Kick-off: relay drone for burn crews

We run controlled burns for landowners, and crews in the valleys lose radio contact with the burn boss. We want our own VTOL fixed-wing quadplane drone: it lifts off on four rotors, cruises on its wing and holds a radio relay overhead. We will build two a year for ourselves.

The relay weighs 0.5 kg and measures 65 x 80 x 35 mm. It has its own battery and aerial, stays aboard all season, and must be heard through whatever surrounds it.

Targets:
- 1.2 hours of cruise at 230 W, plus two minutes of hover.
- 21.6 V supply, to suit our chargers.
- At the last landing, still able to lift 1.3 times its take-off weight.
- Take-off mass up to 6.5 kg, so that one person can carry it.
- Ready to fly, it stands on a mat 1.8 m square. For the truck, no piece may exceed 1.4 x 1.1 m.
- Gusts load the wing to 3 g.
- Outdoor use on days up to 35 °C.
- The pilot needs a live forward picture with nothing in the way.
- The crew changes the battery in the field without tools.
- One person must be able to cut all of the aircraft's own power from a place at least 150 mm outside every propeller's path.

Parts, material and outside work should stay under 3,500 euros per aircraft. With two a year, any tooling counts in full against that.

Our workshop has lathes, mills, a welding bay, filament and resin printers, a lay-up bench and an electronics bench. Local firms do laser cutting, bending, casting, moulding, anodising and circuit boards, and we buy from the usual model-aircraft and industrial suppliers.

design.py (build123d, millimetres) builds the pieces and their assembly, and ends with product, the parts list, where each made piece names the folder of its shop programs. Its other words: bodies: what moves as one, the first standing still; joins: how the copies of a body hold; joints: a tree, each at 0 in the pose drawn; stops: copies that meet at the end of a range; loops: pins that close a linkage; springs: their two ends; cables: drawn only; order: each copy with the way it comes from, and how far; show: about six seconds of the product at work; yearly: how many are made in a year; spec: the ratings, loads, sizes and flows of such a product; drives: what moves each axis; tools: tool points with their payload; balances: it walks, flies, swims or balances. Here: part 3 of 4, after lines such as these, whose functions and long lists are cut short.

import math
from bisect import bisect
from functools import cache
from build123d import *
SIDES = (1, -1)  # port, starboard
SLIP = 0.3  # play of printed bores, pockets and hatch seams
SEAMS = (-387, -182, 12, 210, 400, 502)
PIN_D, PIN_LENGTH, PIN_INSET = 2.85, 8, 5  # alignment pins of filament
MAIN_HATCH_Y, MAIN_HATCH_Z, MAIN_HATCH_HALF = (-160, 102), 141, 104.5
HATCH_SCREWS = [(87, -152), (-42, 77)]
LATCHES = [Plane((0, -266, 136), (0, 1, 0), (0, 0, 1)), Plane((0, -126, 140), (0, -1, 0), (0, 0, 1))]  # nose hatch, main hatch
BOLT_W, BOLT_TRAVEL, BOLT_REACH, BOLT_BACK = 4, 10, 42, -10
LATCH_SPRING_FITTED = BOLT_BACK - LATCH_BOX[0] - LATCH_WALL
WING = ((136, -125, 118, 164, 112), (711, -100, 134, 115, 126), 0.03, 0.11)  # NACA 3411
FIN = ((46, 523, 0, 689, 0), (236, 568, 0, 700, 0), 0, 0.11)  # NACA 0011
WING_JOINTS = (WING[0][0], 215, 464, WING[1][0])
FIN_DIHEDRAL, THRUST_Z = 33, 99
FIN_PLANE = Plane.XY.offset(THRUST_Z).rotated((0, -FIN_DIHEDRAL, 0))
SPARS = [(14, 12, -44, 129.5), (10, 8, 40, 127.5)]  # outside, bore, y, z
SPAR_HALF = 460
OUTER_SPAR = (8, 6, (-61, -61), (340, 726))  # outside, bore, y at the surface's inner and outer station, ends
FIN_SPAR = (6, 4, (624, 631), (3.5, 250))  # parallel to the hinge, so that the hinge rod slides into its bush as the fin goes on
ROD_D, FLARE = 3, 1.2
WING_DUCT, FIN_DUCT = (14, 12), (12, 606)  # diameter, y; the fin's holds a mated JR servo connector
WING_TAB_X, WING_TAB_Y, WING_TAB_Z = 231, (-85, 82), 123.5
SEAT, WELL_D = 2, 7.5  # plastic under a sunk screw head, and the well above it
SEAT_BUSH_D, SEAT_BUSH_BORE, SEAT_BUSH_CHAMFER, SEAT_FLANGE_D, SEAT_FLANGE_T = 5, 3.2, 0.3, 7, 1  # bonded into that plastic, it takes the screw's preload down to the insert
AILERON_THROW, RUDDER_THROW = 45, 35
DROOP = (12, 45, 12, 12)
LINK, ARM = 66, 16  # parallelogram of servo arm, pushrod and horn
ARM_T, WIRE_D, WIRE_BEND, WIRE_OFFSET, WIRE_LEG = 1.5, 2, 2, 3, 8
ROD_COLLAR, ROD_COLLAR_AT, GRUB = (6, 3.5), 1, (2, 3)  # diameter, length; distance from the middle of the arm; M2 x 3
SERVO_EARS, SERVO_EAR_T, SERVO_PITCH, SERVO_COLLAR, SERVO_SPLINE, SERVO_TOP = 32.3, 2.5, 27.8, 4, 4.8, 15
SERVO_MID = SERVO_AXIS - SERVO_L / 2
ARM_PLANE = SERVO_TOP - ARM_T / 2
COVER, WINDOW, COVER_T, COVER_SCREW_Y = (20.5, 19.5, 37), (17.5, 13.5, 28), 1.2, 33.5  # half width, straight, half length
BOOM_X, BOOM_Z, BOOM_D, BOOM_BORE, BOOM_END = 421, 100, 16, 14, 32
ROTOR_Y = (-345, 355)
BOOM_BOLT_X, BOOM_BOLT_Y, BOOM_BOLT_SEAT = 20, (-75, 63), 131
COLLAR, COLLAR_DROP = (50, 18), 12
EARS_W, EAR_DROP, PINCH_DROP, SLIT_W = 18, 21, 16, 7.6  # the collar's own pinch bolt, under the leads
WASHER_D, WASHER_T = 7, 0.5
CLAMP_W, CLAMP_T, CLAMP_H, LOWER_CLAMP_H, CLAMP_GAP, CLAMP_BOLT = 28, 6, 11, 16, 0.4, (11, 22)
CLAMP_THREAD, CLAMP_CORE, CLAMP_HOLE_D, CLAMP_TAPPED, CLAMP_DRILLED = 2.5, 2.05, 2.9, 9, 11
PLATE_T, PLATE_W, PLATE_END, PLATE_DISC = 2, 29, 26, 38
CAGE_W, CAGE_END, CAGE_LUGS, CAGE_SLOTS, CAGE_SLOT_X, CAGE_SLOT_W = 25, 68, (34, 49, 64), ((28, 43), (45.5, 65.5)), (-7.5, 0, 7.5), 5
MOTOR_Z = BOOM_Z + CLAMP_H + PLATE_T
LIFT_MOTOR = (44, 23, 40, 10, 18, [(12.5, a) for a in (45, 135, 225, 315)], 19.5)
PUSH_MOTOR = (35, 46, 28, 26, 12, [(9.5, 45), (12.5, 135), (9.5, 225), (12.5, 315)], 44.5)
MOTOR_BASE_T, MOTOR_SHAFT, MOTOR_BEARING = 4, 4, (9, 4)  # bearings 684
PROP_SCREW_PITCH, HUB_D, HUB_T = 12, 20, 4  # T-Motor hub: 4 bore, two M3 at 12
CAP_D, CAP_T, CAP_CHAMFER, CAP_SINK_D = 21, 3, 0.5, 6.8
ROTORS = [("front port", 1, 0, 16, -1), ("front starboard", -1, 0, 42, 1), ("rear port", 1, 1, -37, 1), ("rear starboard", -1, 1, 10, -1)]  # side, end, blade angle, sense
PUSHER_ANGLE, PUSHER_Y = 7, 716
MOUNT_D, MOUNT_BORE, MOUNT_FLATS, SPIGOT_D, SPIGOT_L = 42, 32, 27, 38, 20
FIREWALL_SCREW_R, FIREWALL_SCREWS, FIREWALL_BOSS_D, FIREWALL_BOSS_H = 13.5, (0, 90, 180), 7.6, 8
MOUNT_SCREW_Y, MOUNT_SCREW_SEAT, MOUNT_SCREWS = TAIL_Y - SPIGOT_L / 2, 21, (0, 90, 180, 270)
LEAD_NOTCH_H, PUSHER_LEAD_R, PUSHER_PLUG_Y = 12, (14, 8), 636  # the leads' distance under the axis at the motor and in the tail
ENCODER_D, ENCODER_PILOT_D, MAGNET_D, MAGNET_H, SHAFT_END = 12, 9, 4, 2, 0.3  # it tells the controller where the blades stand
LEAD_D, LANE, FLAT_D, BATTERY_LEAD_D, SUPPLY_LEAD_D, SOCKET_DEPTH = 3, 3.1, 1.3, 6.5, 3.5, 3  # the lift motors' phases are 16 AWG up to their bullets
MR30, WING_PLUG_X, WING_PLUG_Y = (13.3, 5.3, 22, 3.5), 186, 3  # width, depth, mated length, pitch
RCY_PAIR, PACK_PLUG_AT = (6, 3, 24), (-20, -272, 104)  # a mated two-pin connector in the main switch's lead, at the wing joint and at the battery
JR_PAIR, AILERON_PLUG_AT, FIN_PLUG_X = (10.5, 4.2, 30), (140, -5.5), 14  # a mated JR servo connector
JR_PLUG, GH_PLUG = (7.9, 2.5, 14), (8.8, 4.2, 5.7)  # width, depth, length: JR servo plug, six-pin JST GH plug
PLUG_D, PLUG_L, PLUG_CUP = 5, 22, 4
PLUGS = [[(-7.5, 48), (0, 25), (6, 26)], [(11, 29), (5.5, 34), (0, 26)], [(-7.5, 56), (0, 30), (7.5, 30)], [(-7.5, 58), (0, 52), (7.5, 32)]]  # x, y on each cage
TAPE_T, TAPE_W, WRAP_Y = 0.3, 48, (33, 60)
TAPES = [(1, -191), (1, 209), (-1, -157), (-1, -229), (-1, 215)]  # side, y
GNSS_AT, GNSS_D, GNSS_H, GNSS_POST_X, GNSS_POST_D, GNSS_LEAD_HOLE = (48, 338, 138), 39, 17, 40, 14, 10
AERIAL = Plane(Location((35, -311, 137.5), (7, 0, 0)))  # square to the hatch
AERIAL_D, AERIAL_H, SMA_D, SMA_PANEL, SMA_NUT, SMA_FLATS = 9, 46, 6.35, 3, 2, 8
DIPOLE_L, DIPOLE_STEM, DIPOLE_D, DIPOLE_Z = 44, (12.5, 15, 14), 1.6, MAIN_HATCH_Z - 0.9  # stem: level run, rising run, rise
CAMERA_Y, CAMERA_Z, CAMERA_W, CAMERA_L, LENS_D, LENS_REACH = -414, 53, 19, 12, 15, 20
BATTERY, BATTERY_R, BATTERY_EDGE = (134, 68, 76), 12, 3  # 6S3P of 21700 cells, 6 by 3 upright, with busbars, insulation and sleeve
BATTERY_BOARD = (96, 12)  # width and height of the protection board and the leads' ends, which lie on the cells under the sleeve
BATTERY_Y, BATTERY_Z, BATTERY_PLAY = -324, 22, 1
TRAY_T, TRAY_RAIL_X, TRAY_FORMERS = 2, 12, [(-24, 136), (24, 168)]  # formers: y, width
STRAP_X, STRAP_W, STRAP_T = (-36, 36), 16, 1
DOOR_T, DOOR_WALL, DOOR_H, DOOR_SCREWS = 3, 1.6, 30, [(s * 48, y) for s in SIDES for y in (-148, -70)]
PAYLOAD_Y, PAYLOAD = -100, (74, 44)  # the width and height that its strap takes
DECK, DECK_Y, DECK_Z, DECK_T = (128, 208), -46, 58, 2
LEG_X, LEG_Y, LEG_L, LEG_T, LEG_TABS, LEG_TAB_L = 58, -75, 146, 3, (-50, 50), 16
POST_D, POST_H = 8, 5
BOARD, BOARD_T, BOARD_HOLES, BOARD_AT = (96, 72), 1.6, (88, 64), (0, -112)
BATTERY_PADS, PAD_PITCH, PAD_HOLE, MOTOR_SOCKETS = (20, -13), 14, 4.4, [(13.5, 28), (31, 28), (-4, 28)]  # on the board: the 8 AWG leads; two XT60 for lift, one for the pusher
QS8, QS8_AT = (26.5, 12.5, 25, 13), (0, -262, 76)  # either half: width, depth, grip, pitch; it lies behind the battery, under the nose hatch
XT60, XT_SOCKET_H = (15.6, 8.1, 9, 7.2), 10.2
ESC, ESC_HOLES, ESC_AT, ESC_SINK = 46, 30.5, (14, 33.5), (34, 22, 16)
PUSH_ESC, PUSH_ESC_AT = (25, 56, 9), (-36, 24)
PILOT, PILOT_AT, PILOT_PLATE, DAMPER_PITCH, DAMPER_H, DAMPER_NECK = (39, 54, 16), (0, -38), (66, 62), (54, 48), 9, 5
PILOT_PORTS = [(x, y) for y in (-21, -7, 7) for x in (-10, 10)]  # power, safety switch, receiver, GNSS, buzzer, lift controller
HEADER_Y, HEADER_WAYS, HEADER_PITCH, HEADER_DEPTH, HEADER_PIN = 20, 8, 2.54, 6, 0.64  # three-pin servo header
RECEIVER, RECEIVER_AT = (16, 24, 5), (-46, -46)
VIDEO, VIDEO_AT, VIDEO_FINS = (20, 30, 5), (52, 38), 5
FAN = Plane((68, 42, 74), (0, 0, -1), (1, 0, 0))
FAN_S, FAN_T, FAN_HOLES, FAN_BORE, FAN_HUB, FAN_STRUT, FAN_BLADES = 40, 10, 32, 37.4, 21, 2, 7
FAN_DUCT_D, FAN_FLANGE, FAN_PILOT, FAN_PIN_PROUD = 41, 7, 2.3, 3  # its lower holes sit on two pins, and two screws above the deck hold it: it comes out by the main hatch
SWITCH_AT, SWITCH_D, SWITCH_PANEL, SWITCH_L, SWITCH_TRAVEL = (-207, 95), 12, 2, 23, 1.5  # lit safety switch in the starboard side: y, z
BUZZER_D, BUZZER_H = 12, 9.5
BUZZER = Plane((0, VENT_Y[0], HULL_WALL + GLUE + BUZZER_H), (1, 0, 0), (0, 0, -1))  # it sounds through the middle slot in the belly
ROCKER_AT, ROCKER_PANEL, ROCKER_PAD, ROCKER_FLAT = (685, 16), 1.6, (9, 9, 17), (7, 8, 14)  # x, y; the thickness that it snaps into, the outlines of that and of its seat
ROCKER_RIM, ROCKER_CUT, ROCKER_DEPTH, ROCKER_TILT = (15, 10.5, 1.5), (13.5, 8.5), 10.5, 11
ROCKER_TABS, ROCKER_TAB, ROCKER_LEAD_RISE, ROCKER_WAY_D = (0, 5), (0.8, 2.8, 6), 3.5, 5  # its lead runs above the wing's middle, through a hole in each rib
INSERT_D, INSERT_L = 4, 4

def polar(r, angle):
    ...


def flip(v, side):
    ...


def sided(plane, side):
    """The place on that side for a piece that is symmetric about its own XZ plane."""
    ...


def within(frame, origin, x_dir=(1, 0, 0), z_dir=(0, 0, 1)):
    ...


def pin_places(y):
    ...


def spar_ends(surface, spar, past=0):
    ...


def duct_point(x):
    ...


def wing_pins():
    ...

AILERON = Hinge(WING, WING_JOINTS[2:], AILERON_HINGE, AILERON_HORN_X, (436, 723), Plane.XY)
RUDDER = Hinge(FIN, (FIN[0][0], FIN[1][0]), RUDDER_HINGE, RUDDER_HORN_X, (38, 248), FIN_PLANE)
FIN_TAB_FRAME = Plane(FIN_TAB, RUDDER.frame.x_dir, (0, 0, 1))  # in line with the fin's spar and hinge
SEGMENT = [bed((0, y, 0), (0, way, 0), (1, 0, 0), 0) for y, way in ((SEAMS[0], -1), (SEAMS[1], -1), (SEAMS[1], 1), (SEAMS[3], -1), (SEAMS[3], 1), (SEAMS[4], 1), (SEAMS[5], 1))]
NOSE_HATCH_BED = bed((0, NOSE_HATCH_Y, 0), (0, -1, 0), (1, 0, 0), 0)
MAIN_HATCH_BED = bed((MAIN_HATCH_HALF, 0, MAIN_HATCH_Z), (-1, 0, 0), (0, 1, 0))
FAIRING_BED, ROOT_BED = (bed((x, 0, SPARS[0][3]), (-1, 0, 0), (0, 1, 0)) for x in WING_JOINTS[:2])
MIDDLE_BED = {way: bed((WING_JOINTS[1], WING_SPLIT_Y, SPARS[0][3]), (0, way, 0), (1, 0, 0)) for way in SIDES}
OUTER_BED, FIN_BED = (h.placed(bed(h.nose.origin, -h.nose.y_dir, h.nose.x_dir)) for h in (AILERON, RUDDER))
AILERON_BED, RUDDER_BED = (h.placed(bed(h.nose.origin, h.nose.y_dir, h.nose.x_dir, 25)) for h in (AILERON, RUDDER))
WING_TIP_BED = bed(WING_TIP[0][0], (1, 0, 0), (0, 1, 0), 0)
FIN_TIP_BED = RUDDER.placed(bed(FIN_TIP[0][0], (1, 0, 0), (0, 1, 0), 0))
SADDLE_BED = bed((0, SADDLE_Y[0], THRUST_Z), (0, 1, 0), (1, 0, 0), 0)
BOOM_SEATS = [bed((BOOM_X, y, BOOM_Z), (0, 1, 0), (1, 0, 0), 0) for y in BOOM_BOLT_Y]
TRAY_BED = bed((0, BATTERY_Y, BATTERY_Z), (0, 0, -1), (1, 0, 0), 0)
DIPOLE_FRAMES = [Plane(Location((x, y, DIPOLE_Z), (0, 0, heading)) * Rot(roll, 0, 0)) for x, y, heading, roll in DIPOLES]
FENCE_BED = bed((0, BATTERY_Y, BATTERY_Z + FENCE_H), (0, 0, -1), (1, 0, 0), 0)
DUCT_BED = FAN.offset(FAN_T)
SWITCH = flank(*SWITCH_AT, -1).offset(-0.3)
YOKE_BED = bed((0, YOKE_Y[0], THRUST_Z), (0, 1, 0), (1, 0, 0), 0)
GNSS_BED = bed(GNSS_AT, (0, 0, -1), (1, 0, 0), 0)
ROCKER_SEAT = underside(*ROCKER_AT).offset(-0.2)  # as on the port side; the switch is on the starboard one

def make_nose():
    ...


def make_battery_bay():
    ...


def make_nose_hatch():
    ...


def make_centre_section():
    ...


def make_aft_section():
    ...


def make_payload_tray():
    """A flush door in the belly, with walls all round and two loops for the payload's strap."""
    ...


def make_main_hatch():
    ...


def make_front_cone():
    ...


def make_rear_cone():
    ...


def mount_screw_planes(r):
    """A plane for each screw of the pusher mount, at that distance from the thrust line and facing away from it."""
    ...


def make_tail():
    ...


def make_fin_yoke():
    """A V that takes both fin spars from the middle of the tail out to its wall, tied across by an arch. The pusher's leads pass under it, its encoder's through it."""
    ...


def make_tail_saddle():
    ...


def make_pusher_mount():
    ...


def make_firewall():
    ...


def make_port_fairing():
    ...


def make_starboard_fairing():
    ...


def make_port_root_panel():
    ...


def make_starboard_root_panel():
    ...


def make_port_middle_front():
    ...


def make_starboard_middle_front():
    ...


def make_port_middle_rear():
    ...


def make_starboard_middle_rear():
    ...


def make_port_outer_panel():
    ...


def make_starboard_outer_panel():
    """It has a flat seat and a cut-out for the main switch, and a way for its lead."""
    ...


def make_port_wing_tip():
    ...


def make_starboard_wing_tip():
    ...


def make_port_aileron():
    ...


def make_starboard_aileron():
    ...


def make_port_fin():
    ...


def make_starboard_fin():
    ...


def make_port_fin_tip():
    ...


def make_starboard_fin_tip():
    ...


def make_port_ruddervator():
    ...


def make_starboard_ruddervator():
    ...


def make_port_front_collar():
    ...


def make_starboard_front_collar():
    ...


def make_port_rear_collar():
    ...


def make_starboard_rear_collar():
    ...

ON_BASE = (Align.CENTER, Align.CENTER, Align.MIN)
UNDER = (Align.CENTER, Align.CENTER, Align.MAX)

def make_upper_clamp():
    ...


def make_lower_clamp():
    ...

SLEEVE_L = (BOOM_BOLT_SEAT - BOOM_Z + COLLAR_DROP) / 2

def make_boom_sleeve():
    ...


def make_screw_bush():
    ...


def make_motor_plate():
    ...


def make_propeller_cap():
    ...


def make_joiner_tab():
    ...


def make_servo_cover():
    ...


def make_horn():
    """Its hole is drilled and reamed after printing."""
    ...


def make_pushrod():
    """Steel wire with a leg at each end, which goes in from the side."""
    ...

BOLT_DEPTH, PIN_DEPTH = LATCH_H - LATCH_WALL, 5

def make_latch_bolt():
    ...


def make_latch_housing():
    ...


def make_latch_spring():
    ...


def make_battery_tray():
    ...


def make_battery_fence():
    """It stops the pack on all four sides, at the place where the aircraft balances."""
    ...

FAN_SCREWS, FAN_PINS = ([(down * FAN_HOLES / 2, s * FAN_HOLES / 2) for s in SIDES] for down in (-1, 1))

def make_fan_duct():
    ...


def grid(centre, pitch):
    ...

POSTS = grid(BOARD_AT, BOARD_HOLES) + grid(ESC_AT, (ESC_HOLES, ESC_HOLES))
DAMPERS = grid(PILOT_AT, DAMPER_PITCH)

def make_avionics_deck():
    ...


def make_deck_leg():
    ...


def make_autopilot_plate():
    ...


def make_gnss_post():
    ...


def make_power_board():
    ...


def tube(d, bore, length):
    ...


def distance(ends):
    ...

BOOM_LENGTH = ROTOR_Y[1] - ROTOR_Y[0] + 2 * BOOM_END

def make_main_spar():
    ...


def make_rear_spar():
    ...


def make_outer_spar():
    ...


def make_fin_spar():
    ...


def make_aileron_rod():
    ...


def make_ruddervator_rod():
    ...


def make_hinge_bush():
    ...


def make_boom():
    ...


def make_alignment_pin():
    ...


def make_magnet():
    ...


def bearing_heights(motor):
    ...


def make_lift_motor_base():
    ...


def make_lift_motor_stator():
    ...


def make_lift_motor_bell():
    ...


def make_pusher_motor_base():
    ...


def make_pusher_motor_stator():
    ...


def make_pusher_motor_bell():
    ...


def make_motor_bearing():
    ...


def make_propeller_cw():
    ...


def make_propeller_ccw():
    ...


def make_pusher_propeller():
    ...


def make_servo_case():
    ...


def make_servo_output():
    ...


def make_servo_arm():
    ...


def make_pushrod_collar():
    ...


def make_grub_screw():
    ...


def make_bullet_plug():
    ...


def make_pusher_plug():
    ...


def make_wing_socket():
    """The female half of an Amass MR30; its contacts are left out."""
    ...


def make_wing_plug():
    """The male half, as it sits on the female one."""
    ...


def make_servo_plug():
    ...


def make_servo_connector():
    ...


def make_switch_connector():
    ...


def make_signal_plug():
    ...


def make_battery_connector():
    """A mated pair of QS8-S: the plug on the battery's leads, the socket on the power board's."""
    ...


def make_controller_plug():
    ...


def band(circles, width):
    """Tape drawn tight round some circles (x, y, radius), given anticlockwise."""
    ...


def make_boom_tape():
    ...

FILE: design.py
def make_cage_tape():
    edge, deck = CAGE_W / 2 + 3, CLAMP_H + PLATE_T
    return band([(0, 0, BOOM_D / 2), (edge, deck - 1, 1), (7.5, deck + PLUG_D / 2, PLUG_D / 2), (-7.5, deck + PLUG_D / 2, PLUG_D / 2), (-edge, deck - 1, 1)], WRAP_Y[1] - WRAP_Y[0])


def make_gnss_receiver():
    with BuildPart() as receiver:
        Cylinder(GNSS_D / 2, GNSS_H, align=ON_BASE)
        fillet(receiver.edges().sort_by(Axis.Z)[-1], 1.5)
        Cylinder(GNSS_D / 2 + 1, 3, align=ON_BASE)
    return receiver.part


def make_stub_aerial():
    with BuildPart() as aerial:
        Cone(AERIAL_D / 2, AERIAL_D / 2 - 0.6, AERIAL_H, align=ON_BASE)
        fillet(aerial.edges().sort_by(Axis.Z)[-1], 1.5)
        Cylinder(AERIAL_D / 2 + 0.6, 9, align=ON_BASE)
        Hole(SMA_D / 2, 6)  # SMA coupling nut
    return aerial.part


def make_aerial_socket():
    with BuildPart() as socket:
        Cylinder(SMA_D / 2, SMA_PANEL + SMA_NUT + 5, align=ON_BASE)  # SMA bulkhead, 1/4-36
        with BuildSketch():
            RegularPolygon(SMA_FLATS / 2, 6, major_radius=False)
        extrude(amount=-2)
        Cylinder(2, 8, align=UNDER)
    return socket.part


def make_aerial_nut():
    with BuildPart() as nut:
        with BuildSketch():
            RegularPolygon(SMA_FLATS / 2, 6, major_radius=False)
            Circle(SMA_D / 2, mode=Mode.SUBTRACT)
        extrude(amount=SMA_NUT)
    return nut.part


def make_dipole():
    level, run, rise = DIPOLE_STEM
    head = Vector(level + run, 0, rise)
    with BuildPart() as dipole:
        with BuildLine(Plane.XZ) as stem:
            FilletPolyline((0, 0), (level, 0), (head.X, head.Z), radius=6)
        with BuildSketch(Plane.YZ):
            Circle(DIPOLE_D / 2)
        sweep(path=stem.line)
        with Locations(Location(head, (90, 0, 0))):
            Cylinder(1, DIPOLE_L)
            Cylinder(3.2, 9)
            with Locations([(0, 0, s * (DIPOLE_L / 2 - 3)) for s in SIDES]):
                Cylinder(1.8, 7)
    return dipole.part


def make_camera():
    with BuildPart() as camera:
        Box(CAMERA_W, CAMERA_W, CAMERA_L, align=UNDER)
        Cylinder(6, LENS_REACH, align=ON_BASE)  # M12 lens
        with Locations((0, 0, LENS_REACH)):
            Cylinder(LENS_D / 2, 9, align=UNDER)
            Cone(5, 6.3, 1, align=UNDER, mode=Mode.SUBTRACT)
    return camera.part


def module(size, radius, sockets=()):
    """A cased unit that stands on z = 0, with plug sockets (x, y, width, length, depth) sunk in its top."""
    with BuildPart() as module:
        Box(*size, align=ON_BASE)
        fillet(module.edges().filter_by(Axis.Z), radius)
        for x, y, *socket in sockets:
            with Locations((x, y, size[2])):
                Box(*socket, align=UNDER, mode=Mode.SUBTRACT)
    return module.part


def make_battery():
    width, height = BATTERY_BOARD
    with BuildPart() as pack:
        add(module(BATTERY, BATTERY_R))
        fillet(pack.faces().sort_by(Axis.Z)[-1].edges(), BATTERY_EDGE)
        Box(width, BATTERY[1], BATTERY[2] + height, align=ON_BASE)
        fillet(pack.faces().sort_by(Axis.Z)[-1].edges().filter_by(Axis.Y), BATTERY_EDGE)
    return pack.part


def make_autopilot():
    ports = [(x, y, GH_PLUG[0] + 0.2, GH_PLUG[1] + 0.2, SOCKET_DEPTH) for x, y in PILOT_PORTS]
    with BuildPart() as autopilot:
        add(module(PILOT, 3, [*ports, (0, HEADER_Y, HEADER_WAYS * HEADER_PITCH + 0.2, JR_PLUG[0] + 0.2, HEADER_DEPTH)]))
        with Locations((0, HEADER_Y, PILOT[2])), GridLocations(HEADER_PITCH, HEADER_PITCH, HEADER_WAYS, 3):
            Box(HEADER_PIN, HEADER_PIN, HEADER_DEPTH, align=UNDER)
    return autopilot.part


def make_receiver():
    return module(RECEIVER, 1, [(0, 8, 7, 3, SOCKET_DEPTH)])


def make_video_transmitter():
    with BuildPart() as transmitter:
        add(module(VIDEO, 2, [(0, -11, 11, 3.5, SOCKET_DEPTH)]))
        with Locations((0, 1, VIDEO[2])), GridLocations(0, 3.5, 1, 5):
            Box(VIDEO[0], 1, VIDEO_FINS, align=ON_BASE)
    return transmitter.part


def make_pusher_controller():
    return module(PUSH_ESC, 3)


def make_lift_controller():
    with BuildPart() as controller:
        with BuildSketch():
            RectangleRounded(ESC, ESC, 3)
            with GridLocations(ESC_HOLES, ESC_HOLES, 2, 2):
                Circle(1.6, mode=Mode.SUBTRACT)  # M3 on a 30.5 square
        extrude(amount=BOARD_T)
        with Locations((0, 0, BOARD_T)):
            Box(*ESC_SINK[:2], 2, align=ON_BASE)  # heat sink over the bridges, with its fins along the fan's air
            with GridLocations(0, 4, 1, 6):
                Box(ESC_SINK[0], 1.2, ESC_SINK[2], align=ON_BASE)
    return controller.part


def make_fan_frame():
    with BuildPart() as frame:
        with BuildSketch():
            RectangleRounded(FAN_S, FAN_S, 3.4)
            Circle(FAN_BORE / 2, mode=Mode.SUBTRACT)
            with GridLocations(FAN_HOLES, FAN_HOLES, 2, 2):
                Circle(1.75, mode=Mode.SUBTRACT)
        extrude(amount=FAN_T)
        with BuildSketch():
            Circle(FAN_HUB / 2)
            with PolarLocations((FAN_HUB + FAN_BORE) / 4, 3, -90):
                Rectangle((FAN_BORE - FAN_HUB) / 2 + 2, 3.8)
        extrude(amount=FAN_STRUT)
    return frame.part


def make_fan_rotor():
    height = FAN_T - FAN_STRUT - 1
    with BuildPart() as rotor:
        with Locations((0, 0, (FAN_T + FAN_STRUT) / 2)):
            Cylinder(FAN_HUB / 2, height)
            with PolarLocations(FAN_HUB / 2 + 2.7, FAN_BLADES):
                Box(9, 9, 0.8, rotation=(38, 0, 0))
    return rotor.part


def make_safety_switch():
    with BuildPart() as switch:
        Cylinder(SWITCH_D / 2 + 1, 1.5, align=ON_BASE)
        chamfer(switch.edges().sort_by(Axis.Z)[-1], 0.8)
        Cylinder(SWITCH_D / 2, 12, align=UNDER)  # M12 x 0.75
        Cylinder(SWITCH_D / 2 - 1, SWITCH_L - 5, align=UNDER)
        with PolarLocations(2.5, 4):
            Box(0.5, 2.2, SWITCH_L, align=UNDER)  # two for the contact, two for the lamp
        with Locations((0, 0, 1.5)):
            Hole(4.6, 2.6 + SWITCH_TRAVEL)
        add(make_safety_lamp(), mode=Mode.SUBTRACT)
    return switch.part


def make_safety_lamp():
    with BuildPart() as lamp:
        Cylinder(5.3, 1.5, align=ON_BASE)
        Cylinder(5.6, 0.5, align=ON_BASE)  # its foot lies under the bezel
        Hole(4.6)
    return lamp.part


def make_buzzer():
    with BuildPart() as buzzer:
        Cylinder(BUZZER_D / 2, BUZZER_H, align=ON_BASE)
        chamfer(buzzer.edges().sort_by(Axis.Z)[-1], 0.5)
        with Locations((0, 0, BUZZER_H)):
            Hole(1, 2)
    return buzzer.part


def make_main_switch():
    (length, width, rim), (cut_l, cut_w) = ROCKER_RIM, ROCKER_CUT
    with BuildPart() as housing:
        Box(length, width, rim, align=ON_BASE)
        fillet(housing.edges().filter_by(Axis.Z), 1)
        chamfer(housing.faces().sort_by(Axis.Z)[-1].edges(), 0.5)
        Box(cut_l - SLIP, cut_w - SLIP, ROCKER_DEPTH, align=UNDER)
        with BuildSketch(Plane.XZ):
            Polygon((cut_l / 2 - 0.2, 0.4 - ROCKER_PANEL), (cut_l / 2 + 0.55, -1.2 - ROCKER_PANEL), (cut_l / 2 - 0.2, -7), align=None)  # snap wedges
            mirror(about=Plane.YZ)
        extrude(amount=1.9, both=True)
        with Locations((0, 0, -4)):
            Box(cut_l - 2.3, cut_w - 1.7, length, align=ON_BASE, mode=Mode.SUBTRACT)
        with Locations(Location((0, 0, rim / 2), (90, 0, 0))):
            Cylinder(0.65, cut_w - 0.8, mode=Mode.SUBTRACT)  # the rocker's pivots
        with Locations([(x, 0, -ROCKER_DEPTH) for x in ROCKER_TABS]):
            Box(*ROCKER_TAB, align=UNDER)
    return housing.part


def make_main_rocker():
    r, top = ROCKER_CUT[0] / 2 - 1.3, ROCKER_RIM[2] / 2 + 0.3
    edge = top + r * math.tan(math.radians(ROCKER_TILT))
    with BuildPart() as rocker:
        with BuildSketch(Plane.XZ):
            Circle(r)
            Polygon((0, top), (-r, edge), (-r, -2), (r, -2), (r, edge), align=None, mode=Mode.INTERSECT)
        extrude(amount=ROCKER_CUT[1] / 2 - 1, both=True)
        Cylinder(0.6, ROCKER_CUT[1] - 0.9, rotation=(90, 0, 0))
    return rocker.part


def make_safety_button():
    with BuildPart() as button:
        with Locations((0, 0, -1)):
            Cylinder(4.5, 2.8, align=ON_BASE)
    return button.part


def make_safety_nut():
    with BuildPart() as nut:
        with BuildSketch(Plane.XY.offset(-SWITCH_PANEL)):
            RegularPolygon(SWITCH_D / 2 + 1, 6, major_radius=False)
            Circle(SWITCH_D / 2, mode=Mode.SUBTRACT)
        extrude(amount=-3)
    return nut.part


def make_pusher_encoder():
    with BuildPart() as encoder:
        Cylinder(ENCODER_D / 2, BOARD_T, align=ON_BASE)
        Cylinder(ENCODER_PILOT_D / 2, 0.5, align=UNDER)
        Cylinder(MAGNET_D / 2 + 1, 1.4, mode=Mode.SUBTRACT)  # its sensor lies back in the pilot, 1 from the magnet
    return encoder.part


def strap_loop(width, height):
    with BuildPart() as strap:
        with BuildSketch():
            RectangleRounded(width + 2 * STRAP_T, height + 2 * STRAP_T, STRAP_T)
            Rectangle(width, height, mode=Mode.SUBTRACT)
        extrude(amount=STRAP_W / 2, both=True)
    return strap.part


def make_battery_strap():
    return strap_loop(BATTERY[1], BATTERY[2] + BATTERY_BOARD[1] + TRAY_T)


def make_payload_strap():
    return strap_loop(*PAYLOAD)


def make_damper():
    with BuildPart() as damper:
        Cylinder(DAMPER_NECK / 2, DAMPER_H + 2 * DECK_T)
        Cylinder(5, DAMPER_H)
        fillet(damper.edges().filter_by(GeomType.CIRCLE).group_by(SortBy.RADIUS)[-1], 1.5)
        with Locations([(0, 0, s * (DAMPER_H / 2 + DECK_T + 0.6)) for s in SIDES]):
            Cylinder(DAMPER_NECK / 2 + 0.7, 1.2)
    return damper.part


def screw(d, length, head_d, head_h, key, dome=0):
    with BuildPart() as screw:
        Cylinder(head_d / 2, head_h, align=ON_BASE)
        fillet(screw.edges().sort_by(Axis.Z)[-1], dome or 0.3)
        Cylinder(d / 2, length, align=UNDER)
        with BuildSketch(Plane.XY.offset(head_h)):
            RegularPolygon(key / 2, 6, major_radius=False)
        extrude(amount=-head_h * 0.6, mode=Mode.SUBTRACT)
    return screw.part


def make_button_screw():
    return screw(3, 6, 5.7, 1.65, 2, 1.4)


def make_seat_screw():
    return screw(3, 8, 5.7, 1.65, 2, 1.4)


def make_boom_bolt():
    return screw(3, 50, 5.5, 3, 2.5)


def make_pinch_bolt():
    return screw(3, 25, 5.5, 3, 2.5)


def make_clamp_bolt():
    return screw(CLAMP_THREAD, 20, 4.5, 2.5, 2)


def tapping_screw(length, d=2.2, head_d=4.2, head_h=1.8):
    point = 0.8 * d
    with BuildPart() as screw:
        Cylinder(head_d / 2, head_h, align=ON_BASE)
        fillet(screw.edges().sort_by(Axis.Z)[-1], 0.8)
        Cylinder(d / 2, length - point, align=UNDER)
        with Locations((0, 0, point - length)):
            Cone(d / 10, d / 2, point, align=UNDER)
        with Locations((0, 0, head_h)), PolarLocations(0, 2, 0, 180):
            Box(d, 0.5, head_h / 2, align=UNDER, mode=Mode.SUBTRACT)
    return screw.part


def make_fan_screw():
    return tapping_screw(16, 2.9, 5.5, 2.4)


def make_short_tapping_screw():
    return tapping_screw(6.5)


def make_long_tapping_screw():
    return tapping_screw(9.5)


def make_countersunk_screw():
    with BuildPart() as screw:
        Cone(1.5, 3.36, 1.86, align=UNDER)
        Cylinder(1.5, 10, align=UNDER)
        with BuildSketch():
            RegularPolygon(1, 6, major_radius=False)
        extrude(amount=-1.2, mode=Mode.SUBTRACT)
    return screw.part


def make_boom_nut():
    with BuildPart() as nut:
        with BuildSketch():
            RegularPolygon(2.75, 6, major_radius=False)
        extrude(amount=2.4)
        Cylinder(2.6, 4, align=ON_BASE)
        Hole(1.5)
    return nut.part


def make_washer():
    return tube(WASHER_D, 3.2, WASHER_T)


def make_insert():
    with BuildPart() as insert:
        Cylinder(INSERT_D / 2, INSERT_L, align=UNDER)
        Hole(1.5)
    return insert.part


# ---------------------------------------------------------------- places
def at(frame, origin=(0, 0, 0), x_dir=(1, 0, 0), z_dir=(0, 0, 1)):
    return within(frame, origin, x_dir, z_dir).location


def along(a, b):
    return Plane(a, z_dir=Vector(b) - Vector(a)).location


def paired(ends, plane=Plane.XY):
    a, b = (plane.from_local_coords(p) for p in ends)
    return [along(flip(a, s), flip(b, s)) for s in SIDES]


class Control:

    def __init__(self, name, hinge, side, droop, throw):
        self.name, self.side, self.droop, self.throw = name, side, droop, throw
        self.frame, self.bay, self.bushes = hinge.placed(hinge.frame), hinge.placed(hinge.bay), hinge.bushes()
        self.axis = flip(self.frame.x_dir, side) * side  # turning about it lifts the trailing edge
        self.arm = Vector(0, 0, -1).rotate(Axis.X, -droop)

    def point(self, p):
        return flip(self.frame.from_local_coords(p), self.side)

    def place(self, frame, origin, x_dir=(1, 0, 0), z_dir=(0, 0, 1)):
        return sided(within(frame, origin, x_dir, z_dir), self.side).location

    def surface(self, own_frame):
        pivot = self.point((0, 0, 0))
        return Location(pivot) * Location((0, 0, 0), self.axis, -self.droop) * Location(-pivot) * sided(own_frame, self.side).location

    def bush(self, x):
        return self.place(self.frame, (x, 0, 0), (0, 1, 0), (1, 0, 0))

    def servo(self, x_dir=(0, 1, 0)):
        return self.place(self.frame, (-ARM_PLANE, -LINK, 0), x_dir, (1, 0, 0))


CONTROLS = [Control("port aileron", AILERON, 1, DROOP[0], AILERON_THROW), Control("starboard aileron", AILERON, -1, DROOP[1], AILERON_THROW),
            Control("port ruddervator", RUDDER, 1, DROOP[2], RUDDER_THROW), Control("starboard ruddervator", RUDDER, -1, DROOP[3], RUDDER_THROW)]
ROD_COLLARS = [sided(within(c.frame, c.arm * ARM - (ROD_COLLAR_AT, y, 0), (0, 0, -1), (-1, 0, 0)), c.side) for c in CONTROLS for y in (0, LINK)]
# A mount's frame stands on the boom's axis under the motor, with y toward the wing
MOUNTS = [Plane((side * BOOM_X, ROTOR_Y[end], BOOM_Z), (1 - 2 * end, 0, 0), (0, 0, 1)) for _, side, end, _, _ in ROTORS]
MOTORS = [m.offset(MOTOR_Z - BOOM_Z) for m in MOUNTS]
BELLS = [Plane(m.origin, (*polar(1, r[3]), 0), (0, 0, 1)) for m, r in zip(MOTORS, ROTORS)]
PUSHER = Plane((0, PUSHER_Y, THRUST_Z), (1, 0, 0), (0, 1, 0))
FIREWALL = Plane(PUSHER.origin, (1, 0, 0), (0, -1, 0))
PUSHER_MOUNT = FIREWALL.offset(PLATE_T)
PUSHER_BELL = Plane(PUSHER.origin, Vector(1, 0, 0).rotate(Axis.Y, PUSHER_ANGLE), (0, 1, 0))
HUBS = [b.offset(LIFT_MOTOR[1]) for b in BELLS] + [PUSHER_BELL.offset(PUSH_MOTOR[1])]
TABS = [*(sided(Plane((WING_TAB_X, y, WING_TAB_Z), (1, 0, 0), (0, 0, 1)), s) for s in SIDES for y in WING_TAB_Y), *(sided(RUDDER.placed(FIN_TAB_FRAME), s) for s in SIDES)]
HATCH_SEATS = [Plane((x, y, MAIN_HATCH_Z)) for x, y in HATCH_SCREWS]
BOOM_BOLTS = [(side * (BOOM_X + s * BOOM_BOLT_X), y) for side in SIDES for y in BOOM_BOLT_Y for s in SIDES]
PINCH_SEATS = [[Plane((side * (BOOM_X + s * EARS_W / 2), y, BOOM_Z - PINCH_DROP), z_dir=(side * s, 0, 0)) for side in SIDES for y in BOOM_BOLT_Y] for s in SIDES]  # of the heads, of the nuts
CLAMP_BOLTS = grid((0, 0), (2 * CLAMP_BOLT[0], 2 * CLAMP_BOLT[1]))
PLUG_Z = CLAMP_H + PLATE_T + PLUG_D / 2
POST_Z, PILOT_Z = DECK_Z + POST_H, DECK_Z + DAMPER_H + DECK_T
DOWN = (0, 0, -1)


def on_board(place, z=0):
    return Vector(BOARD_AT[0] + place[0], BOARD_AT[1] + place[1], POST_Z + BOARD_T + z)


BATTERY_PLUG, BATTERY_SOCKET = (Plane(QS8_AT, (0, 0, 1), (s, 0, 0)) for s in (-1, 1))
CONTROLLER_PLUGS = [Plane(on_board(place, XT_SOCKET_H), (1, 0, 0), (0, 0, 1)) for place in MOTOR_SOCKETS]
DUCT_WAY = (duct_point(WING_JOINTS[1]) - duct_point(WING_JOINTS[0])).normalized()
WING_PLUGS = [Plane(flip(duct_point(WING_PLUG_X), side) + (0, (2 * end - 1) * WING_PLUG_Y, 0), flip(DUCT_WAY, side).cross(Vector(0, side, 0)), flip(DUCT_WAY, side)) for _, side, end, _, _ in ROTORS]
# The front motor has the female half on the fuselage's side and the rear motor the male one, so that neither can be plugged into the other's place
WING_PAIRS = [within(p, (0, 0, MR30[2]), z_dir=DOWN) if r[2] else p for p, r in zip(WING_PLUGS, ROTORS)]
# The main switch's connectors: in the starboard conduit, and at the battery
SWITCH_PLUGS = [sided(Plane(duct_point(AILERON_PLUG_AT[0]) - (0, AILERON_PLUG_AT[1], 0), DUCT_WAY.cross(Vector(0, 1, 0)), DUCT_WAY), -1), Plane(PACK_PLUG_AT, (1, 0, 0), (0, 1, 0))]
MAIN_SWITCH = sided(ROCKER_SEAT, -1)
ROCKER_PIVOT = MAIN_SWITCH.offset(ROCKER_RIM[2] / 2)
# Servo connectors: in each wing's conduit, at each fin's root, and in the tail for the pusher's encoder
CONNECTORS = [*(sided(Plane(duct_point(AILERON_PLUG_AT[0]) + (0, AILERON_PLUG_AT[1], 0), DUCT_WAY.cross(Vector(0, 1, 0)), DUCT_WAY), s) for s in SIDES),
              *(sided(within(FIN_PLANE, (FIN_PLUG_X, FIN_DUCT[1], 0), (0, 0, 1), (1, 0, 0)), s) for s in SIDES), Plane((0, PUSHER_PLUG_Y, THRUST_Z + 11), (1, 0, 0), (0, 1, 0))]
SIGNAL_PLUGS = [Plane((PILOT_AT[0] + x, PILOT_AT[1] + y, PILOT_Z + PILOT[2] - SOCKET_DEPTH)) for x, y in PILOT_PORTS]
# On the header: port and starboard aileron, port and starboard ruddervator, pusher controller, 6 V supply
SERVO_PLUGS = [Plane((PILOT_AT[0] + (way - (HEADER_WAYS - 1) / 2) * HEADER_PITCH, PILOT_AT[1] + HEADER_Y, PILOT_Z + PILOT[2] - HEADER_DEPTH), (0, 1, 0), (0, 0, 1)) for way in (6, 1, 5, 4, 2, 0)]


def pusher_phase(j, spread, drop, y):
    """One of the pusher's three leads, which lie round a line that far under the thrust line."""
    x, z = polar(spread, 270 + 120 * j)
    return Vector(x, y, THRUST_Z - drop + z)


PUSHER_PLUGS = [Plane(pusher_phase(j, 3.2, PUSHER_LEAD_R[1], PUSHER_PLUG_Y), (1, 0, 0), (0, 1, 0)) for j in range(3)]

if __name__ == "__main__":
    pin, insert, button, washer, sleeve = make_alignment_pin(), make_insert(), make_button_screw(), make_washer(), make_boom_sleeve()
    short_tapping, long_tapping, seat_screw, screw_bush, hinge_bush = make_short_tapping_screw(), make_long_tapping_screw(), make_seat_screw(), make_screw_bush(), make_hinge_bush()
    tab, cover, case, output, arm, horn, pushrod = make_joiner_tab(), make_servo_cover(), make_servo_case(), make_servo_output(), make_servo_arm(), make_horn(), make_pushrod()
    outer_spar, fin_spar, aileron_rod, ruddervator_rod, boom = make_outer_spar(), make_fin_spar(), make_aileron_rod(), make_ruddervator_rod(), make_boom()
    boom_bolt, boom_nut, tape, plug = make_boom_bolt(), make_boom_nut(), make_boom_tape(), make_bullet_plug()
    plate, upper_clamp, lower_clamp, clamp_bolt = make_motor_plate(), make_upper_clamp(), make_lower_clamp(), make_clamp_bolt()
    base, stator, bell, bearing = make_lift_motor_base(), make_lift_motor_stator(), make_lift_motor_bell(), make_motor_bearing()
    cw, ccw, cap, cap_screw = make_propeller_cw(), make_propeller_ccw(), make_propeller_cap(), make_countersunk_screw()
    bolt, housing, spring, strap, leg, damper, dipole = make_latch_bolt(), make_latch_housing(), make_latch_spring(), make_battery_strap(), make_deck_leg(), make_damper(), make_dipole()
    assembly = Compound(children=[
        SEGMENT[2].location * make_centre_section(),  # Centre section-1
        SEGMENT[0].location * make_nose(),  # Nose-1
        SEGMENT[1].location * make_battery_bay(),  # Battery bay-1
        SEGMENT[3].location * make_aft_section(),  # Aft section-1
        SEGMENT[4].location * make_front_cone(),  # Front tail cone-1
        SEGMENT[5].location * make_rear_cone(),  # Rear tail cone-1
        SEGMENT[6].location * make_tail(),  # Tail-1
        SADDLE_BED.location * make_tail_saddle(),  # Tail saddle-1
        YOKE_BED.location * make_fin_yoke(),  # Fin yoke-1
        *[along(p - (0, PIN_LENGTH / 2, 0), p) * pin for y in SEAMS for p in pin_places(y)],  # Alignment pin
        *[along(flip(p, s) - (0, PIN_LENGTH / 2, 0), flip(p, s)) * pin for s in SIDES for p in wing_pins()],  # Alignment pin
        NOSE_HATCH_BED.location * make_nose_hatch(),  # Nose hatch-1
        MAIN_HATCH_BED.location * make_main_hatch(),  # Main hatch-1
        *[latch.location * housing for latch in LATCHES],  # Latch housing
        *[latch.location * bolt for latch in LATCHES],  # Latch bolt
        *[at(latch, (BOLT_BACK - LATCH_SPRING_FITTED, 0, -BOLT_DEPTH / 2), (0, 1, 0), (1, 0, 0)) * spring for latch in LATCHES],  # Latch spring
        Pos(0, 0, 0) * make_payload_tray(),  # Payload tray-1
        at(Plane.XY, (0, PAYLOAD_Y, DOOR_T + STRAP_T + PAYLOAD[1] / 2), z_dir=(0, -1, 0)) * make_payload_strap(),  # Payload strap-1
        *[at(Plane.XY, (x, y, DOOR_T), z_dir=DOWN) * insert for x, y in DOOR_SCREWS],  # Tray insert
        *[at(Plane.XY, (x, y, 0), z_dir=DOWN) * cap_screw for x, y in DOOR_SCREWS],  # Tray screw, nylon patch
        *[seat.location * insert for seat in HATCH_SEATS],  # Hatch insert
        *[seat.offset(SEAT + SEAT_FLANGE_T).location * seat_screw for seat in HATCH_SEATS],  # Hatch screw
        along((-SPAR_HALF, *SPARS[0][2:]), (0, *SPARS[0][2:])) * make_main_spar(),  # Main spar-1
        along((-SPAR_HALF, *SPARS[1][2:]), (0, *SPARS[1][2:])) * make_rear_spar(),  # Rear spar-1
        *[place * outer_spar for place in paired(spar_ends(WING, OUTER_SPAR))],  # Outer spar
        *[place * fin_spar for place in paired(spar_ends(FIN, FIN_SPAR), FIN_PLANE)],  # Fin spar
        *[place * aileron_rod for place in paired(AILERON.rod)],  # Aileron hinge rod
        *[place * ruddervator_rod for place in paired(RUDDER.rod, FIN_PLANE)],  # Ruddervator hinge rod
        FAIRING_BED.location * make_port_fairing(),  # Port fairing-1
        ROOT_BED.location * make_port_root_panel(),  # Port root panel-1
        MIDDLE_BED[-1].location * make_port_middle_front(),  # Port middle panel front-1
        MIDDLE_BED[1].location * make_port_middle_rear(),  # Port middle panel rear-1
        OUTER_BED.location * make_port_outer_panel(),  # Port outer panel-1
        WING_TIP_BED.location * make_port_wing_tip(),  # Port wing tip-1
        CONTROLS[0].surface(AILERON_BED) * make_port_aileron(),  # Port aileron-1
        FIN_BED.location * make_port_fin(),  # Port fin-1
        FIN_TIP_BED.location * make_port_fin_tip(),  # Port fin tip-1
        CONTROLS[2].surface(RUDDER_BED) * make_port_ruddervator(),  # Port ruddervator-1
        BOOM_SEATS[0].location * make_port_front_collar(),  # Port front boom collar-1
        BOOM_SEATS[1].location * make_port_rear_collar(),  # Port rear boom collar-1
        sided(FAIRING_BED, -1).location * make_starboard_fairing(),  # Starboard fairing-1
        sided(ROOT_BED, -1).location * make_starboard_root_panel(),  # Starboard root panel-1
        sided(MIDDLE_BED[-1], -1).location * make_starboard_middle_front(),  # Starboard middle panel front-1
        sided(MIDDLE_BED[1], -1).location * make_starboard_middle_rear(),  # Starboard middle panel rear-1
        sided(OUTER_BED, -1).location * make_starboard_outer_panel(),  # Starboard outer panel-1
        sided(WING_TIP_BED, -1).location * make_starboard_wing_tip(),  # Starboard wing tip-1
        CONTROLS[1].surface(AILERON_BED) * make_starboard_aileron(),  # Starboard aileron-1
        sided(FIN_BED, -1).location * make_starboard_fin(),  # Starboard fin-1
        sided(FIN_TIP_BED, -1).location * make_starboard_fin_tip(),  # Starboard fin tip-1
        CONTROLS[3].surface(RUDDER_BED) * make_starboard_ruddervator(),  # Starboard ruddervator-1
        sided(BOOM_SEATS[0], -1).location * make_starboard_front_collar(),  # Starboard front boom collar-1
        sided(BOOM_SEATS[1], -1).location * make_starboard_rear_collar(),  # Starboard rear boom collar-1
        *[t.location * tab for t in TABS],  # Joiner tab
        *[t.location * insert for t in TABS],  # Tab insert
        *[seat.location * screw_bush for seat in TABS + HATCH_SEATS],  # Screw bush
        *[t.offset(SEAT + SEAT_FLANGE_T).location * seat_screw for t in TABS],  # Tab screw, nylon patch
        *[c.bush(x) * hinge_bush for c in CONTROLS for x in c.bushes[1:]],  # Hinge bush
        *[c.bush(c.bushes[0]) * hinge_bush for c in CONTROLS[2:]],  # Hinge bush
        *[c.place(c.bay, (0, 0, 0)) * cover for c in CONTROLS],  # Servo cover
        *[c.place(c.bay, (0, s * COVER_SCREW_Y, -COVER_T), z_dir=DOWN) * short_tapping for c in CONTROLS for s in SIDES],  # Cover screw
        *[c.servo() * case for c in CONTROLS],  # Servo case
        *[c.servo(c.arm) * output for c in CONTROLS],  # Servo output
        *[c.servo(c.arm) * arm for c in CONTROLS],  # Servo arm
        *[c.servo() * Pos(SERVO_MID + s * SERVO_PITCH / 2, 0, SERVO_EAR_T) * long_tapping for c in CONTROLS for s in SIDES],  # Servo screw
        *[c.place(c.frame, (0, 0, 0), c.arm, (c.side, 0, 0)) * horn for c in CONTROLS],  # Control horn

        *[c.place(c.frame, c.arm * ARM - (0, LINK / 2, 0), (0, 1, 0), (1, 0, 0)) * pushrod for c in CONTROLS],  # Pushrod
        *[place.location * make_pushrod_collar() for place in ROD_COLLARS],  # Pushrod collar
        *[at(place, (WIRE_D / 2 + GRUB[1], 0, ROD_COLLAR[1] / 2), (0, 1, 0), (1, 0, 0)) * make_grub_screw() for place in ROD_COLLARS],  # Grub screw, thread lock
        *[along((s * BOOM_X, ROTOR_Y[0] - BOOM_END, BOOM_Z), (s * BOOM_X, 0, BOOM_Z)) * boom for s in SIDES],  # Boom
        *[Pos(x, y, BOOM_BOLT_SEAT - k * SLEEVE_L) * sleeve for k in (1, 2) for x, y in BOOM_BOLTS],  # Boom sleeve
        *[Pos(x, y, z) * washer for z in (BOOM_BOLT_SEAT, BOOM_Z - COLLAR_DROP - WASHER_T) for x, y in BOOM_BOLTS],  # Boom washer
        *[Pos(x, y, BOOM_BOLT_SEAT + WASHER_T) * boom_bolt for x, y in BOOM_BOLTS],  # Boom bolt
        *[at(Plane.XY, (x, y, BOOM_Z - COLLAR_DROP - WASHER_T), z_dir=DOWN) * boom_nut for x, y in BOOM_BOLTS],  # Boom nut
        *[seat.location * washer for seats in PINCH_SEATS for seat in seats],  # Pinch washer
        *[seat.offset(WASHER_T).location * make_pinch_bolt() for seat in PINCH_SEATS[0]],  # Pinch bolt
        *[seat.offset(WASHER_T).location * boom_nut for seat in PINCH_SEATS[1]],  # Pinch nut
        *[at(Plane.XY, (s * BOOM_X, y, BOOM_Z), z_dir=(0, -1, 0)) * tape for s, y in TAPES],  # Boom tape
        at(MOUNTS[2], (0, sum(WRAP_Y) / 2, 0), z_dir=(0, -1, 0)) * make_cage_tape(),  # Cage tape-1
        *[at(m, (0, 0, CLAMP_H)) * plate for m in MOUNTS],  # Motor plate
        *[at(m, (0, s * CLAMP_BOLT[1], 0), z_dir=(0, -1, 0)) * upper_clamp for m in MOUNTS for s in SIDES],  # Upper clamp
        *[at(m, (0, s * CLAMP_BOLT[1], 0), z_dir=(0, 1, 0)) * lower_clamp for m in MOUNTS for s in SIDES],  # Lower clamp
        *[at(m, (x, y, 0)) * clamp_bolt for m in MOTORS for x, y in CLAMP_BOLTS],  # Clamp bolt, thread lock
        *[m.location * base for m in MOTORS],  # Lift motor base
        *[m.location * stator for m in MOTORS],  # Lift motor stator
        *[at(m, (0, 0, z)) * bearing for m in MOTORS for z in bearing_heights(LIFT_MOTOR)],  # Lift motor bearing
        *[b.location * bell for b in BELLS],  # Lift motor bell
        *[at(m, (*polar(r, a), -PLATE_T), z_dir=DOWN) * button for m in MOTORS for r, a in LIFT_MOTOR[5]],  # Lift motor screw, thread lock
        *[at(MOUNTS[0], (x, y, PLUG_Z), z_dir=(0, 1, 0)) * plug for x, y in PLUGS[0]],  # Red bullet plug
        *[at(m, (x, y, PLUG_Z), z_dir=(0, 1, 0)) * plug for m, places in zip(MOUNTS[1:], PLUGS[1:]) for x, y in places],  # Blue bullet plug
        *[HUBS[k].location * cw for k in (0, 3)],  # Propeller CW
        *[HUBS[k].location * ccw for k in (1, 2)],  # Propeller CCW
        *[at(h, (0, 0, HUB_T)) * cap for h in HUBS],  # Propeller cap
        *[at(h, (s * PROP_SCREW_PITCH / 2, 0, HUB_T + CAP_T)) * cap_screw for h in HUBS for s in SIDES],  # Propeller screw, thread lock
        PUSHER_MOUNT.location * make_pusher_mount(),  # Pusher mount-1
        *[place.location * insert for place in mount_screw_planes(SPIGOT_D / 2 - 0.2)],  # Mount insert
        *[place.location * button for place in mount_screw_planes(MOUNT_SCREW_SEAT)],  # Mount screw, nylon patch
        FIREWALL.location * make_firewall(),  # Firewall-1
        *[at(PUSHER_MOUNT, (*polar(FIREWALL_SCREW_R, a), 0), z_dir=DOWN) * insert for a in FIREWALL_SCREWS],  # Firewall insert
        *[at(FIREWALL, (*polar(FIREWALL_SCREW_R, a), 0), z_dir=DOWN) * button for a in FIREWALL_SCREWS],  # Firewall screw, nylon patch
        FIREWALL.offset(-SHAFT_END).location * make_magnet(),  # Encoder magnet-1
        PUSHER_MOUNT.location * make_pusher_encoder(),  # Pusher encoder-1
        PUSHER.location * make_pusher_motor_base(),  # Pusher motor base-1
        PUSHER.location * make_pusher_motor_stator(),  # Pusher motor stator-1
        *[at(PUSHER, (0, 0, z)) * bearing for z in bearing_heights(PUSH_MOTOR)],  # Pusher motor bearing
        PUSHER_BELL.location * make_pusher_motor_bell(),  # Pusher motor bell-1
        *[at(FIREWALL, (*polar(r, -a), PLATE_T)) * button for r, a in PUSH_MOTOR[5]],  # Pusher motor screw, nylon patch
        at(HUBS[4], (0, 0, HUB_T), z_dir=DOWN) * make_pusher_propeller(),  # Pusher propeller-1
        TRAY_BED.location * make_battery_tray(),  # Battery tray-1
        FENCE_BED.location * make_battery_fence(),  # Battery fence-1
        Pos(0, BATTERY_Y, BATTERY_Z) * make_battery(),  # Battery-1
        *[at(Plane.XY, (x, BATTERY_Y, BATTERY_Z + (BATTERY[2] + BATTERY_BOARD[1] - TRAY_T) / 2), (0, 1, 0), (1, 0, 0)) * strap for x in STRAP_X],  # Battery strap
        Pos(0, DECK_Y, DECK_Z) * make_avionics_deck(),  # Avionics deck-1
        *[at(Plane.XY, (s * LEG_X, LEG_Y, DECK_Z - DECK_T), (0, 1, 0), (1, 0, 0)) * leg for s in SIDES],  # Deck leg
        *[Pos(x, y, POST_Z) * insert for x, y in POSTS],  # Deck insert
        *[Pos(x, y, POST_Z + BOARD_T) * button for x, y in POSTS],  # Board screw, nylon patch
        Pos(*BOARD_AT, POST_Z) * make_power_board(),  # Power board-1
        BATTERY_PLUG.location * make_battery_connector(),  # Battery connector-1
        *[place.location * make_signal_plug() for place in SIGNAL_PLUGS],  # Signal plug
        *[place.location * make_servo_plug() for place in SERVO_PLUGS],  # Servo plug
        *[place.location * make_servo_connector() for place in CONNECTORS],  # Servo connector
        DUCT_BED.location * make_fan_duct(),  # Fan duct-1
        FAN.location * make_fan_frame(),  # Fan frame-1
        FAN.location * make_fan_rotor(),  # Fan rotor-1
        *[at(FAN, (x, y, 0), z_dir=DOWN) * make_fan_screw() for x, y in FAN_SCREWS],  # Fan screw
        *[at(DUCT_BED, (x, y, -FAN_PIN_PROUD)) * pin for x, y in FAN_PINS],  # Alignment pin
        SWITCH.location * make_safety_switch(),  # Safety switch-1
        SWITCH.location * make_safety_button(),  # Safety button-1
        SWITCH.location * make_safety_lamp(),  # Safety lamp-1
        SWITCH.location * make_safety_nut(),  # Safety switch nut-1
        BUZZER.location * make_buzzer(),  # Buzzer-1
        MAIN_SWITCH.location * make_main_switch(),  # Main switch-1
        ROCKER_PIVOT.location * Rot(0, -ROCKER_TILT, 0) * make_main_rocker(),  # Main switch rocker-1
        *[place.location * make_switch_connector() for place in SWITCH_PLUGS],  # Switch connector
        *[place.location * make_controller_plug() for place in CONTROLLER_PLUGS],  # Controller plug
        *[place.location * make_wing_plug() for place in WING_PAIRS],  # Wing plug
        *[place.location * make_wing_socket() for place in WING_PAIRS],  # Wing socket
        *[place.location * make_pusher_plug() for place in PUSHER_PLUGS],  # Pusher plug
        Pos(*ESC_AT, POST_Z) * make_lift_controller(),  # Lift speed controller-1
        Pos(*PUSH_ESC_AT, DECK_Z) * make_pusher_controller(),  # Pusher speed controller-1
        *[Pos(x, y, DECK_Z + DAMPER_H / 2) * damper for x, y in DAMPERS],  # Damper
        Pos(*PILOT_AT, DECK_Z + DAMPER_H) * make_autopilot_plate(),  # Autopilot plate-1
        Pos(*PILOT_AT, PILOT_Z) * make_autopilot(),  # Autopilot-1
        Pos(*RECEIVER_AT, DECK_Z) * make_receiver(),  # Receiver-1
        Pos(*VIDEO_AT, DECK_Z) * make_video_transmitter(),  # Video transmitter-1
        at(Plane.XY, (0, CAMERA_Y, CAMERA_Z), z_dir=(0, -1, 0)) * make_camera(),  # Camera-1
        GNSS_BED.location * make_gnss_post(),  # GNSS post-1
        Pos(GNSS_AT) * make_gnss_receiver(),  # GNSS receiver-1
        AERIAL.offset(-SMA_PANEL).location * make_aerial_socket(),  # Aerial socket-1
        AERIAL.location * make_aerial_nut(),  # Aerial nut-1
        AERIAL.offset(SMA_NUT).location * make_stub_aerial(),  # Stub aerial-1
        *[frame.location * dipole for frame in DIPOLE_FRAMES],  # Dipole
    ])


# ---------------------------------------------------------------- the product
def copies(name, *numbers):
    return [f"{name}-{k}" for k in numbers]


def some(name, count, group=0):
    """The group-th run of count copies."""
    return copies(name, *range(group * count + 1, (group + 1) * count + 1))


def made(name, material, finish):
    return {name: {"folder": name.lower().replace(" ", "_"), "material": material, "finish": finish}}


def bought(what, material, finish, grams, **more):
    return {"bought": what, "material": material, "finish": finish, "grams": grams, **more}


def carbon(what, d, bore, length):
    return bought(f"carbon fibre {what}, {length:.0f} long", "carbon fibre", "black plastic", round(math.pi / 4 * (d * d - bore * bore) * length * 1.55e-3, 1))


def tapped(places, z0, z1):
    return [{"male": False, "d": 3, "pitch": 0.5, "from": [x, y, z0], "to": [x, y, z1]} for x, y in places]


def outrunner(name, what, motor, grams, finish):
    return {f"{name} base": bought(what, "aluminium 7075", "black anodised", grams[0], threads=tapped([polar(r, a) for r, a in motor[5]], 0, MOTOR_BASE_T)),
            f"{name} stator": bought(what, "copper on silicon steel", "copper", grams[1]),
            f"{name} bell": bought(what, "aluminium and steel", finish, grams[2], threads=tapped([(s * PROP_SCREW_PITCH / 2, 0) for s in SIDES], motor[1], motor[1] - 4)),
            f"{name} bearing": bought(what, "bearing steel", "steel", 1)}


HANDS = ("Port", "Starboard")
SEGMENTS = ("Nose", "Battery bay", "Centre section", "Aft section", "Front tail cone", "Rear tail cone", "Tail")
WHITE, BLACK = "white plastic", "black plastic"
SERVO = "digital micro servo 16 g, metal gears 280:1, potentiometer, 0.38 N m at 6 V"
FAN_NAME, SWITCH_NAME = "axial fan 40 x 40 x 10, 24 V, 11 m3/h", "panel push button 12 mm, momentary, flush, 2 A, with red ring lamp 3.3 V"
ROCKER_NAME, MR30_NAME = "miniature snap-in rocker switch, on-off, 3 A, for a 13.5 x 8.5 opening", "MR30 three-pole connector pair, 30 A"
pieces = {}
for name in (*SEGMENTS, "Tail saddle", "Nose hatch", "Main hatch", "Payload tray"):
    pieces |= made(name, "PLA", WHITE)
for hand in HANDS:
    for name in ("fairing", "root panel", "middle panel front", "middle panel rear", "outer panel", "wing tip", "aileron", "fin", "fin tip", "ruddervator"):
        pieces |= made(f"{hand} {name}", "ASA" if name in ("fairing", "root panel") else "PLA", WHITE)  # the hot leads' conduit runs through these two
    for name in ("front boom collar", "rear boom collar"):
        pieces |= made(f"{hand} {name}", "PETG", BLACK)
for name in ("Latch housing", "Latch bolt", "Joiner tab", "Servo cover", "Control horn"):
    pieces |= made(name, "PETG", WHITE)
for name in ("Battery tray", "Battery fence", "Fan duct", "Avionics deck", "Deck leg", "Autopilot plate", "GNSS post", "Fin yoke"):
    pieces |= made(name, "PETG", BLACK)
pieces |= made("Pusher mount", "ASA", "#77787a plastic") | made("Power board", "FR4", "green") | made("Pushrod", "stainless steel 304", "stainless steel") | made("Latch spring", "stainless steel 304", "stainless steel")
pieces |= made("Motor plate", "aluminium 6061-T6", "black anodised") | made("Propeller cap", "aluminium 6061-T6", "grey anodised")
pieces |= made("Upper clamp", "aluminium 6061-T6", "black anodised") | made("Lower clamp", "aluminium 6061-T6", "black anodised") | made("Boom sleeve", "aluminium 6061-T6", "aluminium")
pieces |= made("Firewall", "aluminium 6061-T6", "black anodised") | made("Screw bush", "aluminium 6061-T6", "black anodised")
pieces["Lower clamp"]["threads"] = [{"male": False, "d": CLAMP_THREAD, "pitch": 0.45, "from": [s * CLAMP_BOLT[0], CLAMP_GAP, 0], "to": [s * CLAMP_BOLT[0], CLAMP_GAP + CLAMP_TAPPED, 0]} for s in SIDES]
pieces |= outrunner("Lift motor", "brushless outrunner motor 4010, 450 KV, 24 V 650 W, shaft 4", LIFT_MOTOR, (10, 54, 35), "black anodised")
pieces |= outrunner("Pusher motor", "brushless outrunner motor 2826, 380 KV, 24 V 900 W, shaft 4", PUSH_MOTOR, (15, 86, 63), "#3a3a3c anodised")
pieces |= {name: {"bought": "INSERT M3x4"} for name in ("Hatch insert", "Tab insert", "Deck insert", "Tray insert", "Mount insert", "Firewall insert")}
pieces |= {name: {"bought": "ISO7380 M3x6", "finish": "blackened steel"} for name in ("Board screw, nylon patch", "Lift motor screw, thread lock", "Pusher motor screw, nylon patch", "Mount screw, nylon patch", "Firewall screw, nylon patch")}
pieces |= {name: {"bought": "ISO7380 M3x8", "finish": "blackened steel"} for name in ("Hatch screw", "Tab screw, nylon patch")}
pieces |= {name: {"bought": "ISO10642 M3x10"} for name in ("Propeller screw, thread lock", "Tray screw, nylon patch")}
pieces |= {
    "Boom bolt": {"bought": "ISO4762 M3x50", "finish": "blackened steel"},
    "Boom nut": {"bought": "ISO10511 M3"},
    "Clamp bolt, thread lock": {"bought": "ISO4762 M2.5x20", "finish": "zinc steel"},
    "Cover screw": {"bought": "TAPPING 2.2x6.5"},
    "Servo screw": {"bought": "TAPPING 2.2x9.5"},
    "Fan screw": {"bought": "TAPPING 2.9x16"},
    "Boom washer": {"bought": "ISO7089 M3"},
    "Pinch bolt": {"bought": "ISO4762 M3x25", "finish": "blackened steel"},
    "Pinch washer": {"bought": "ISO7089 M3"},
    "Pinch nut": {"bought": "ISO10511 M3"},
    "Alignment pin": bought("PLA filament 2.85, 8 long", "PLA", WHITE, 0.06),
    "Main spar": carbon("tube 14 x 12", *SPARS[0][:2], 2 * SPAR_HALF),
    "Rear spar": carbon("tube 10 x 8", *SPARS[1][:2], 2 * SPAR_HALF),
    "Outer spar": carbon("tube 8 x 6", *OUTER_SPAR[:2], distance(spar_ends(WING, OUTER_SPAR))),
    "Fin spar": carbon("tube 6 x 4", *FIN_SPAR[:2], distance(spar_ends(FIN, FIN_SPAR))),
    "Aileron hinge rod": carbon("rod 3", ROD_D, 0, distance(AILERON.rod)),
    "Ruddervator hinge rod": carbon("rod 3", ROD_D, 0, distance(RUDDER.rod)),
    "Hinge bush": bought("plain sleeve bush 3 x 4.5 x 5, plastic", "filled pa6 with solid lubricant", "light grey plastic", 0.06),
    "Boom": carbon("tube 16 x 14", BOOM_D, BOOM_BORE, BOOM_LENGTH),
    "Propeller CW": bought("carbon propeller 16 x 5.4, clockwise", "carbon fibre", "#2c2c2e plastic", 25),
    "Propeller CCW": bought("carbon propeller 16 x 5.4, anticlockwise", "carbon fibre", "#2c2c2e plastic", 25),
    "Pusher propeller": bought("carbon propeller 16 x 8", "carbon fibre", "#2c2c2e plastic", 28),
    "Servo case": bought(SERVO, "pa6, glass-filled", BLACK, 14.5),
    "Servo output": bought(SERVO, "brass", "brass", 1),
    "Servo arm": bought(SERVO, "pom", WHITE, 0.5),
    "Pushrod collar": bought("shaft collar 2 x 6 x 3.5, tapped M2", "brass", "nickel", 0.7,
                             threads=[{"male": False, "d": GRUB[0], "pitch": 0.4, "from": [ROD_COLLAR[0] / 2, 0, ROD_COLLAR[1] / 2], "to": [0, 0, ROD_COLLAR[1] / 2]}]),
    "Grub screw, thread lock": {"bought": "ISO4026 M2x3"},
    "Red bullet plug": bought("bullet connector pair 3.5 mm, 40 A, in heat-shrink sleeve", "brass in polyolefin", "#d0504a plastic", 1.6),
    "Blue bullet plug": bought("bullet connector pair 3.5 mm, 40 A, in heat-shrink sleeve", "brass in polyolefin", "#5b9bd5 plastic", 1.6),
    "Boom tape": bought("PVC insulating tape, wound", "PVC", "#c8322c plastic", 1, flexible=True),
    "Cage tape": bought("PVC insulating tape, wound", "PVC", "#c8322c plastic", 1, flexible=True),
    "Battery": bought("lithium-ion battery pack 6S3P 21700, 21.6 V 18 Ah, 150 A, with protection board, thermistor and switch lead", "lithium cells in PVC sleeve", "#2f5fa8 plastic", 1490),
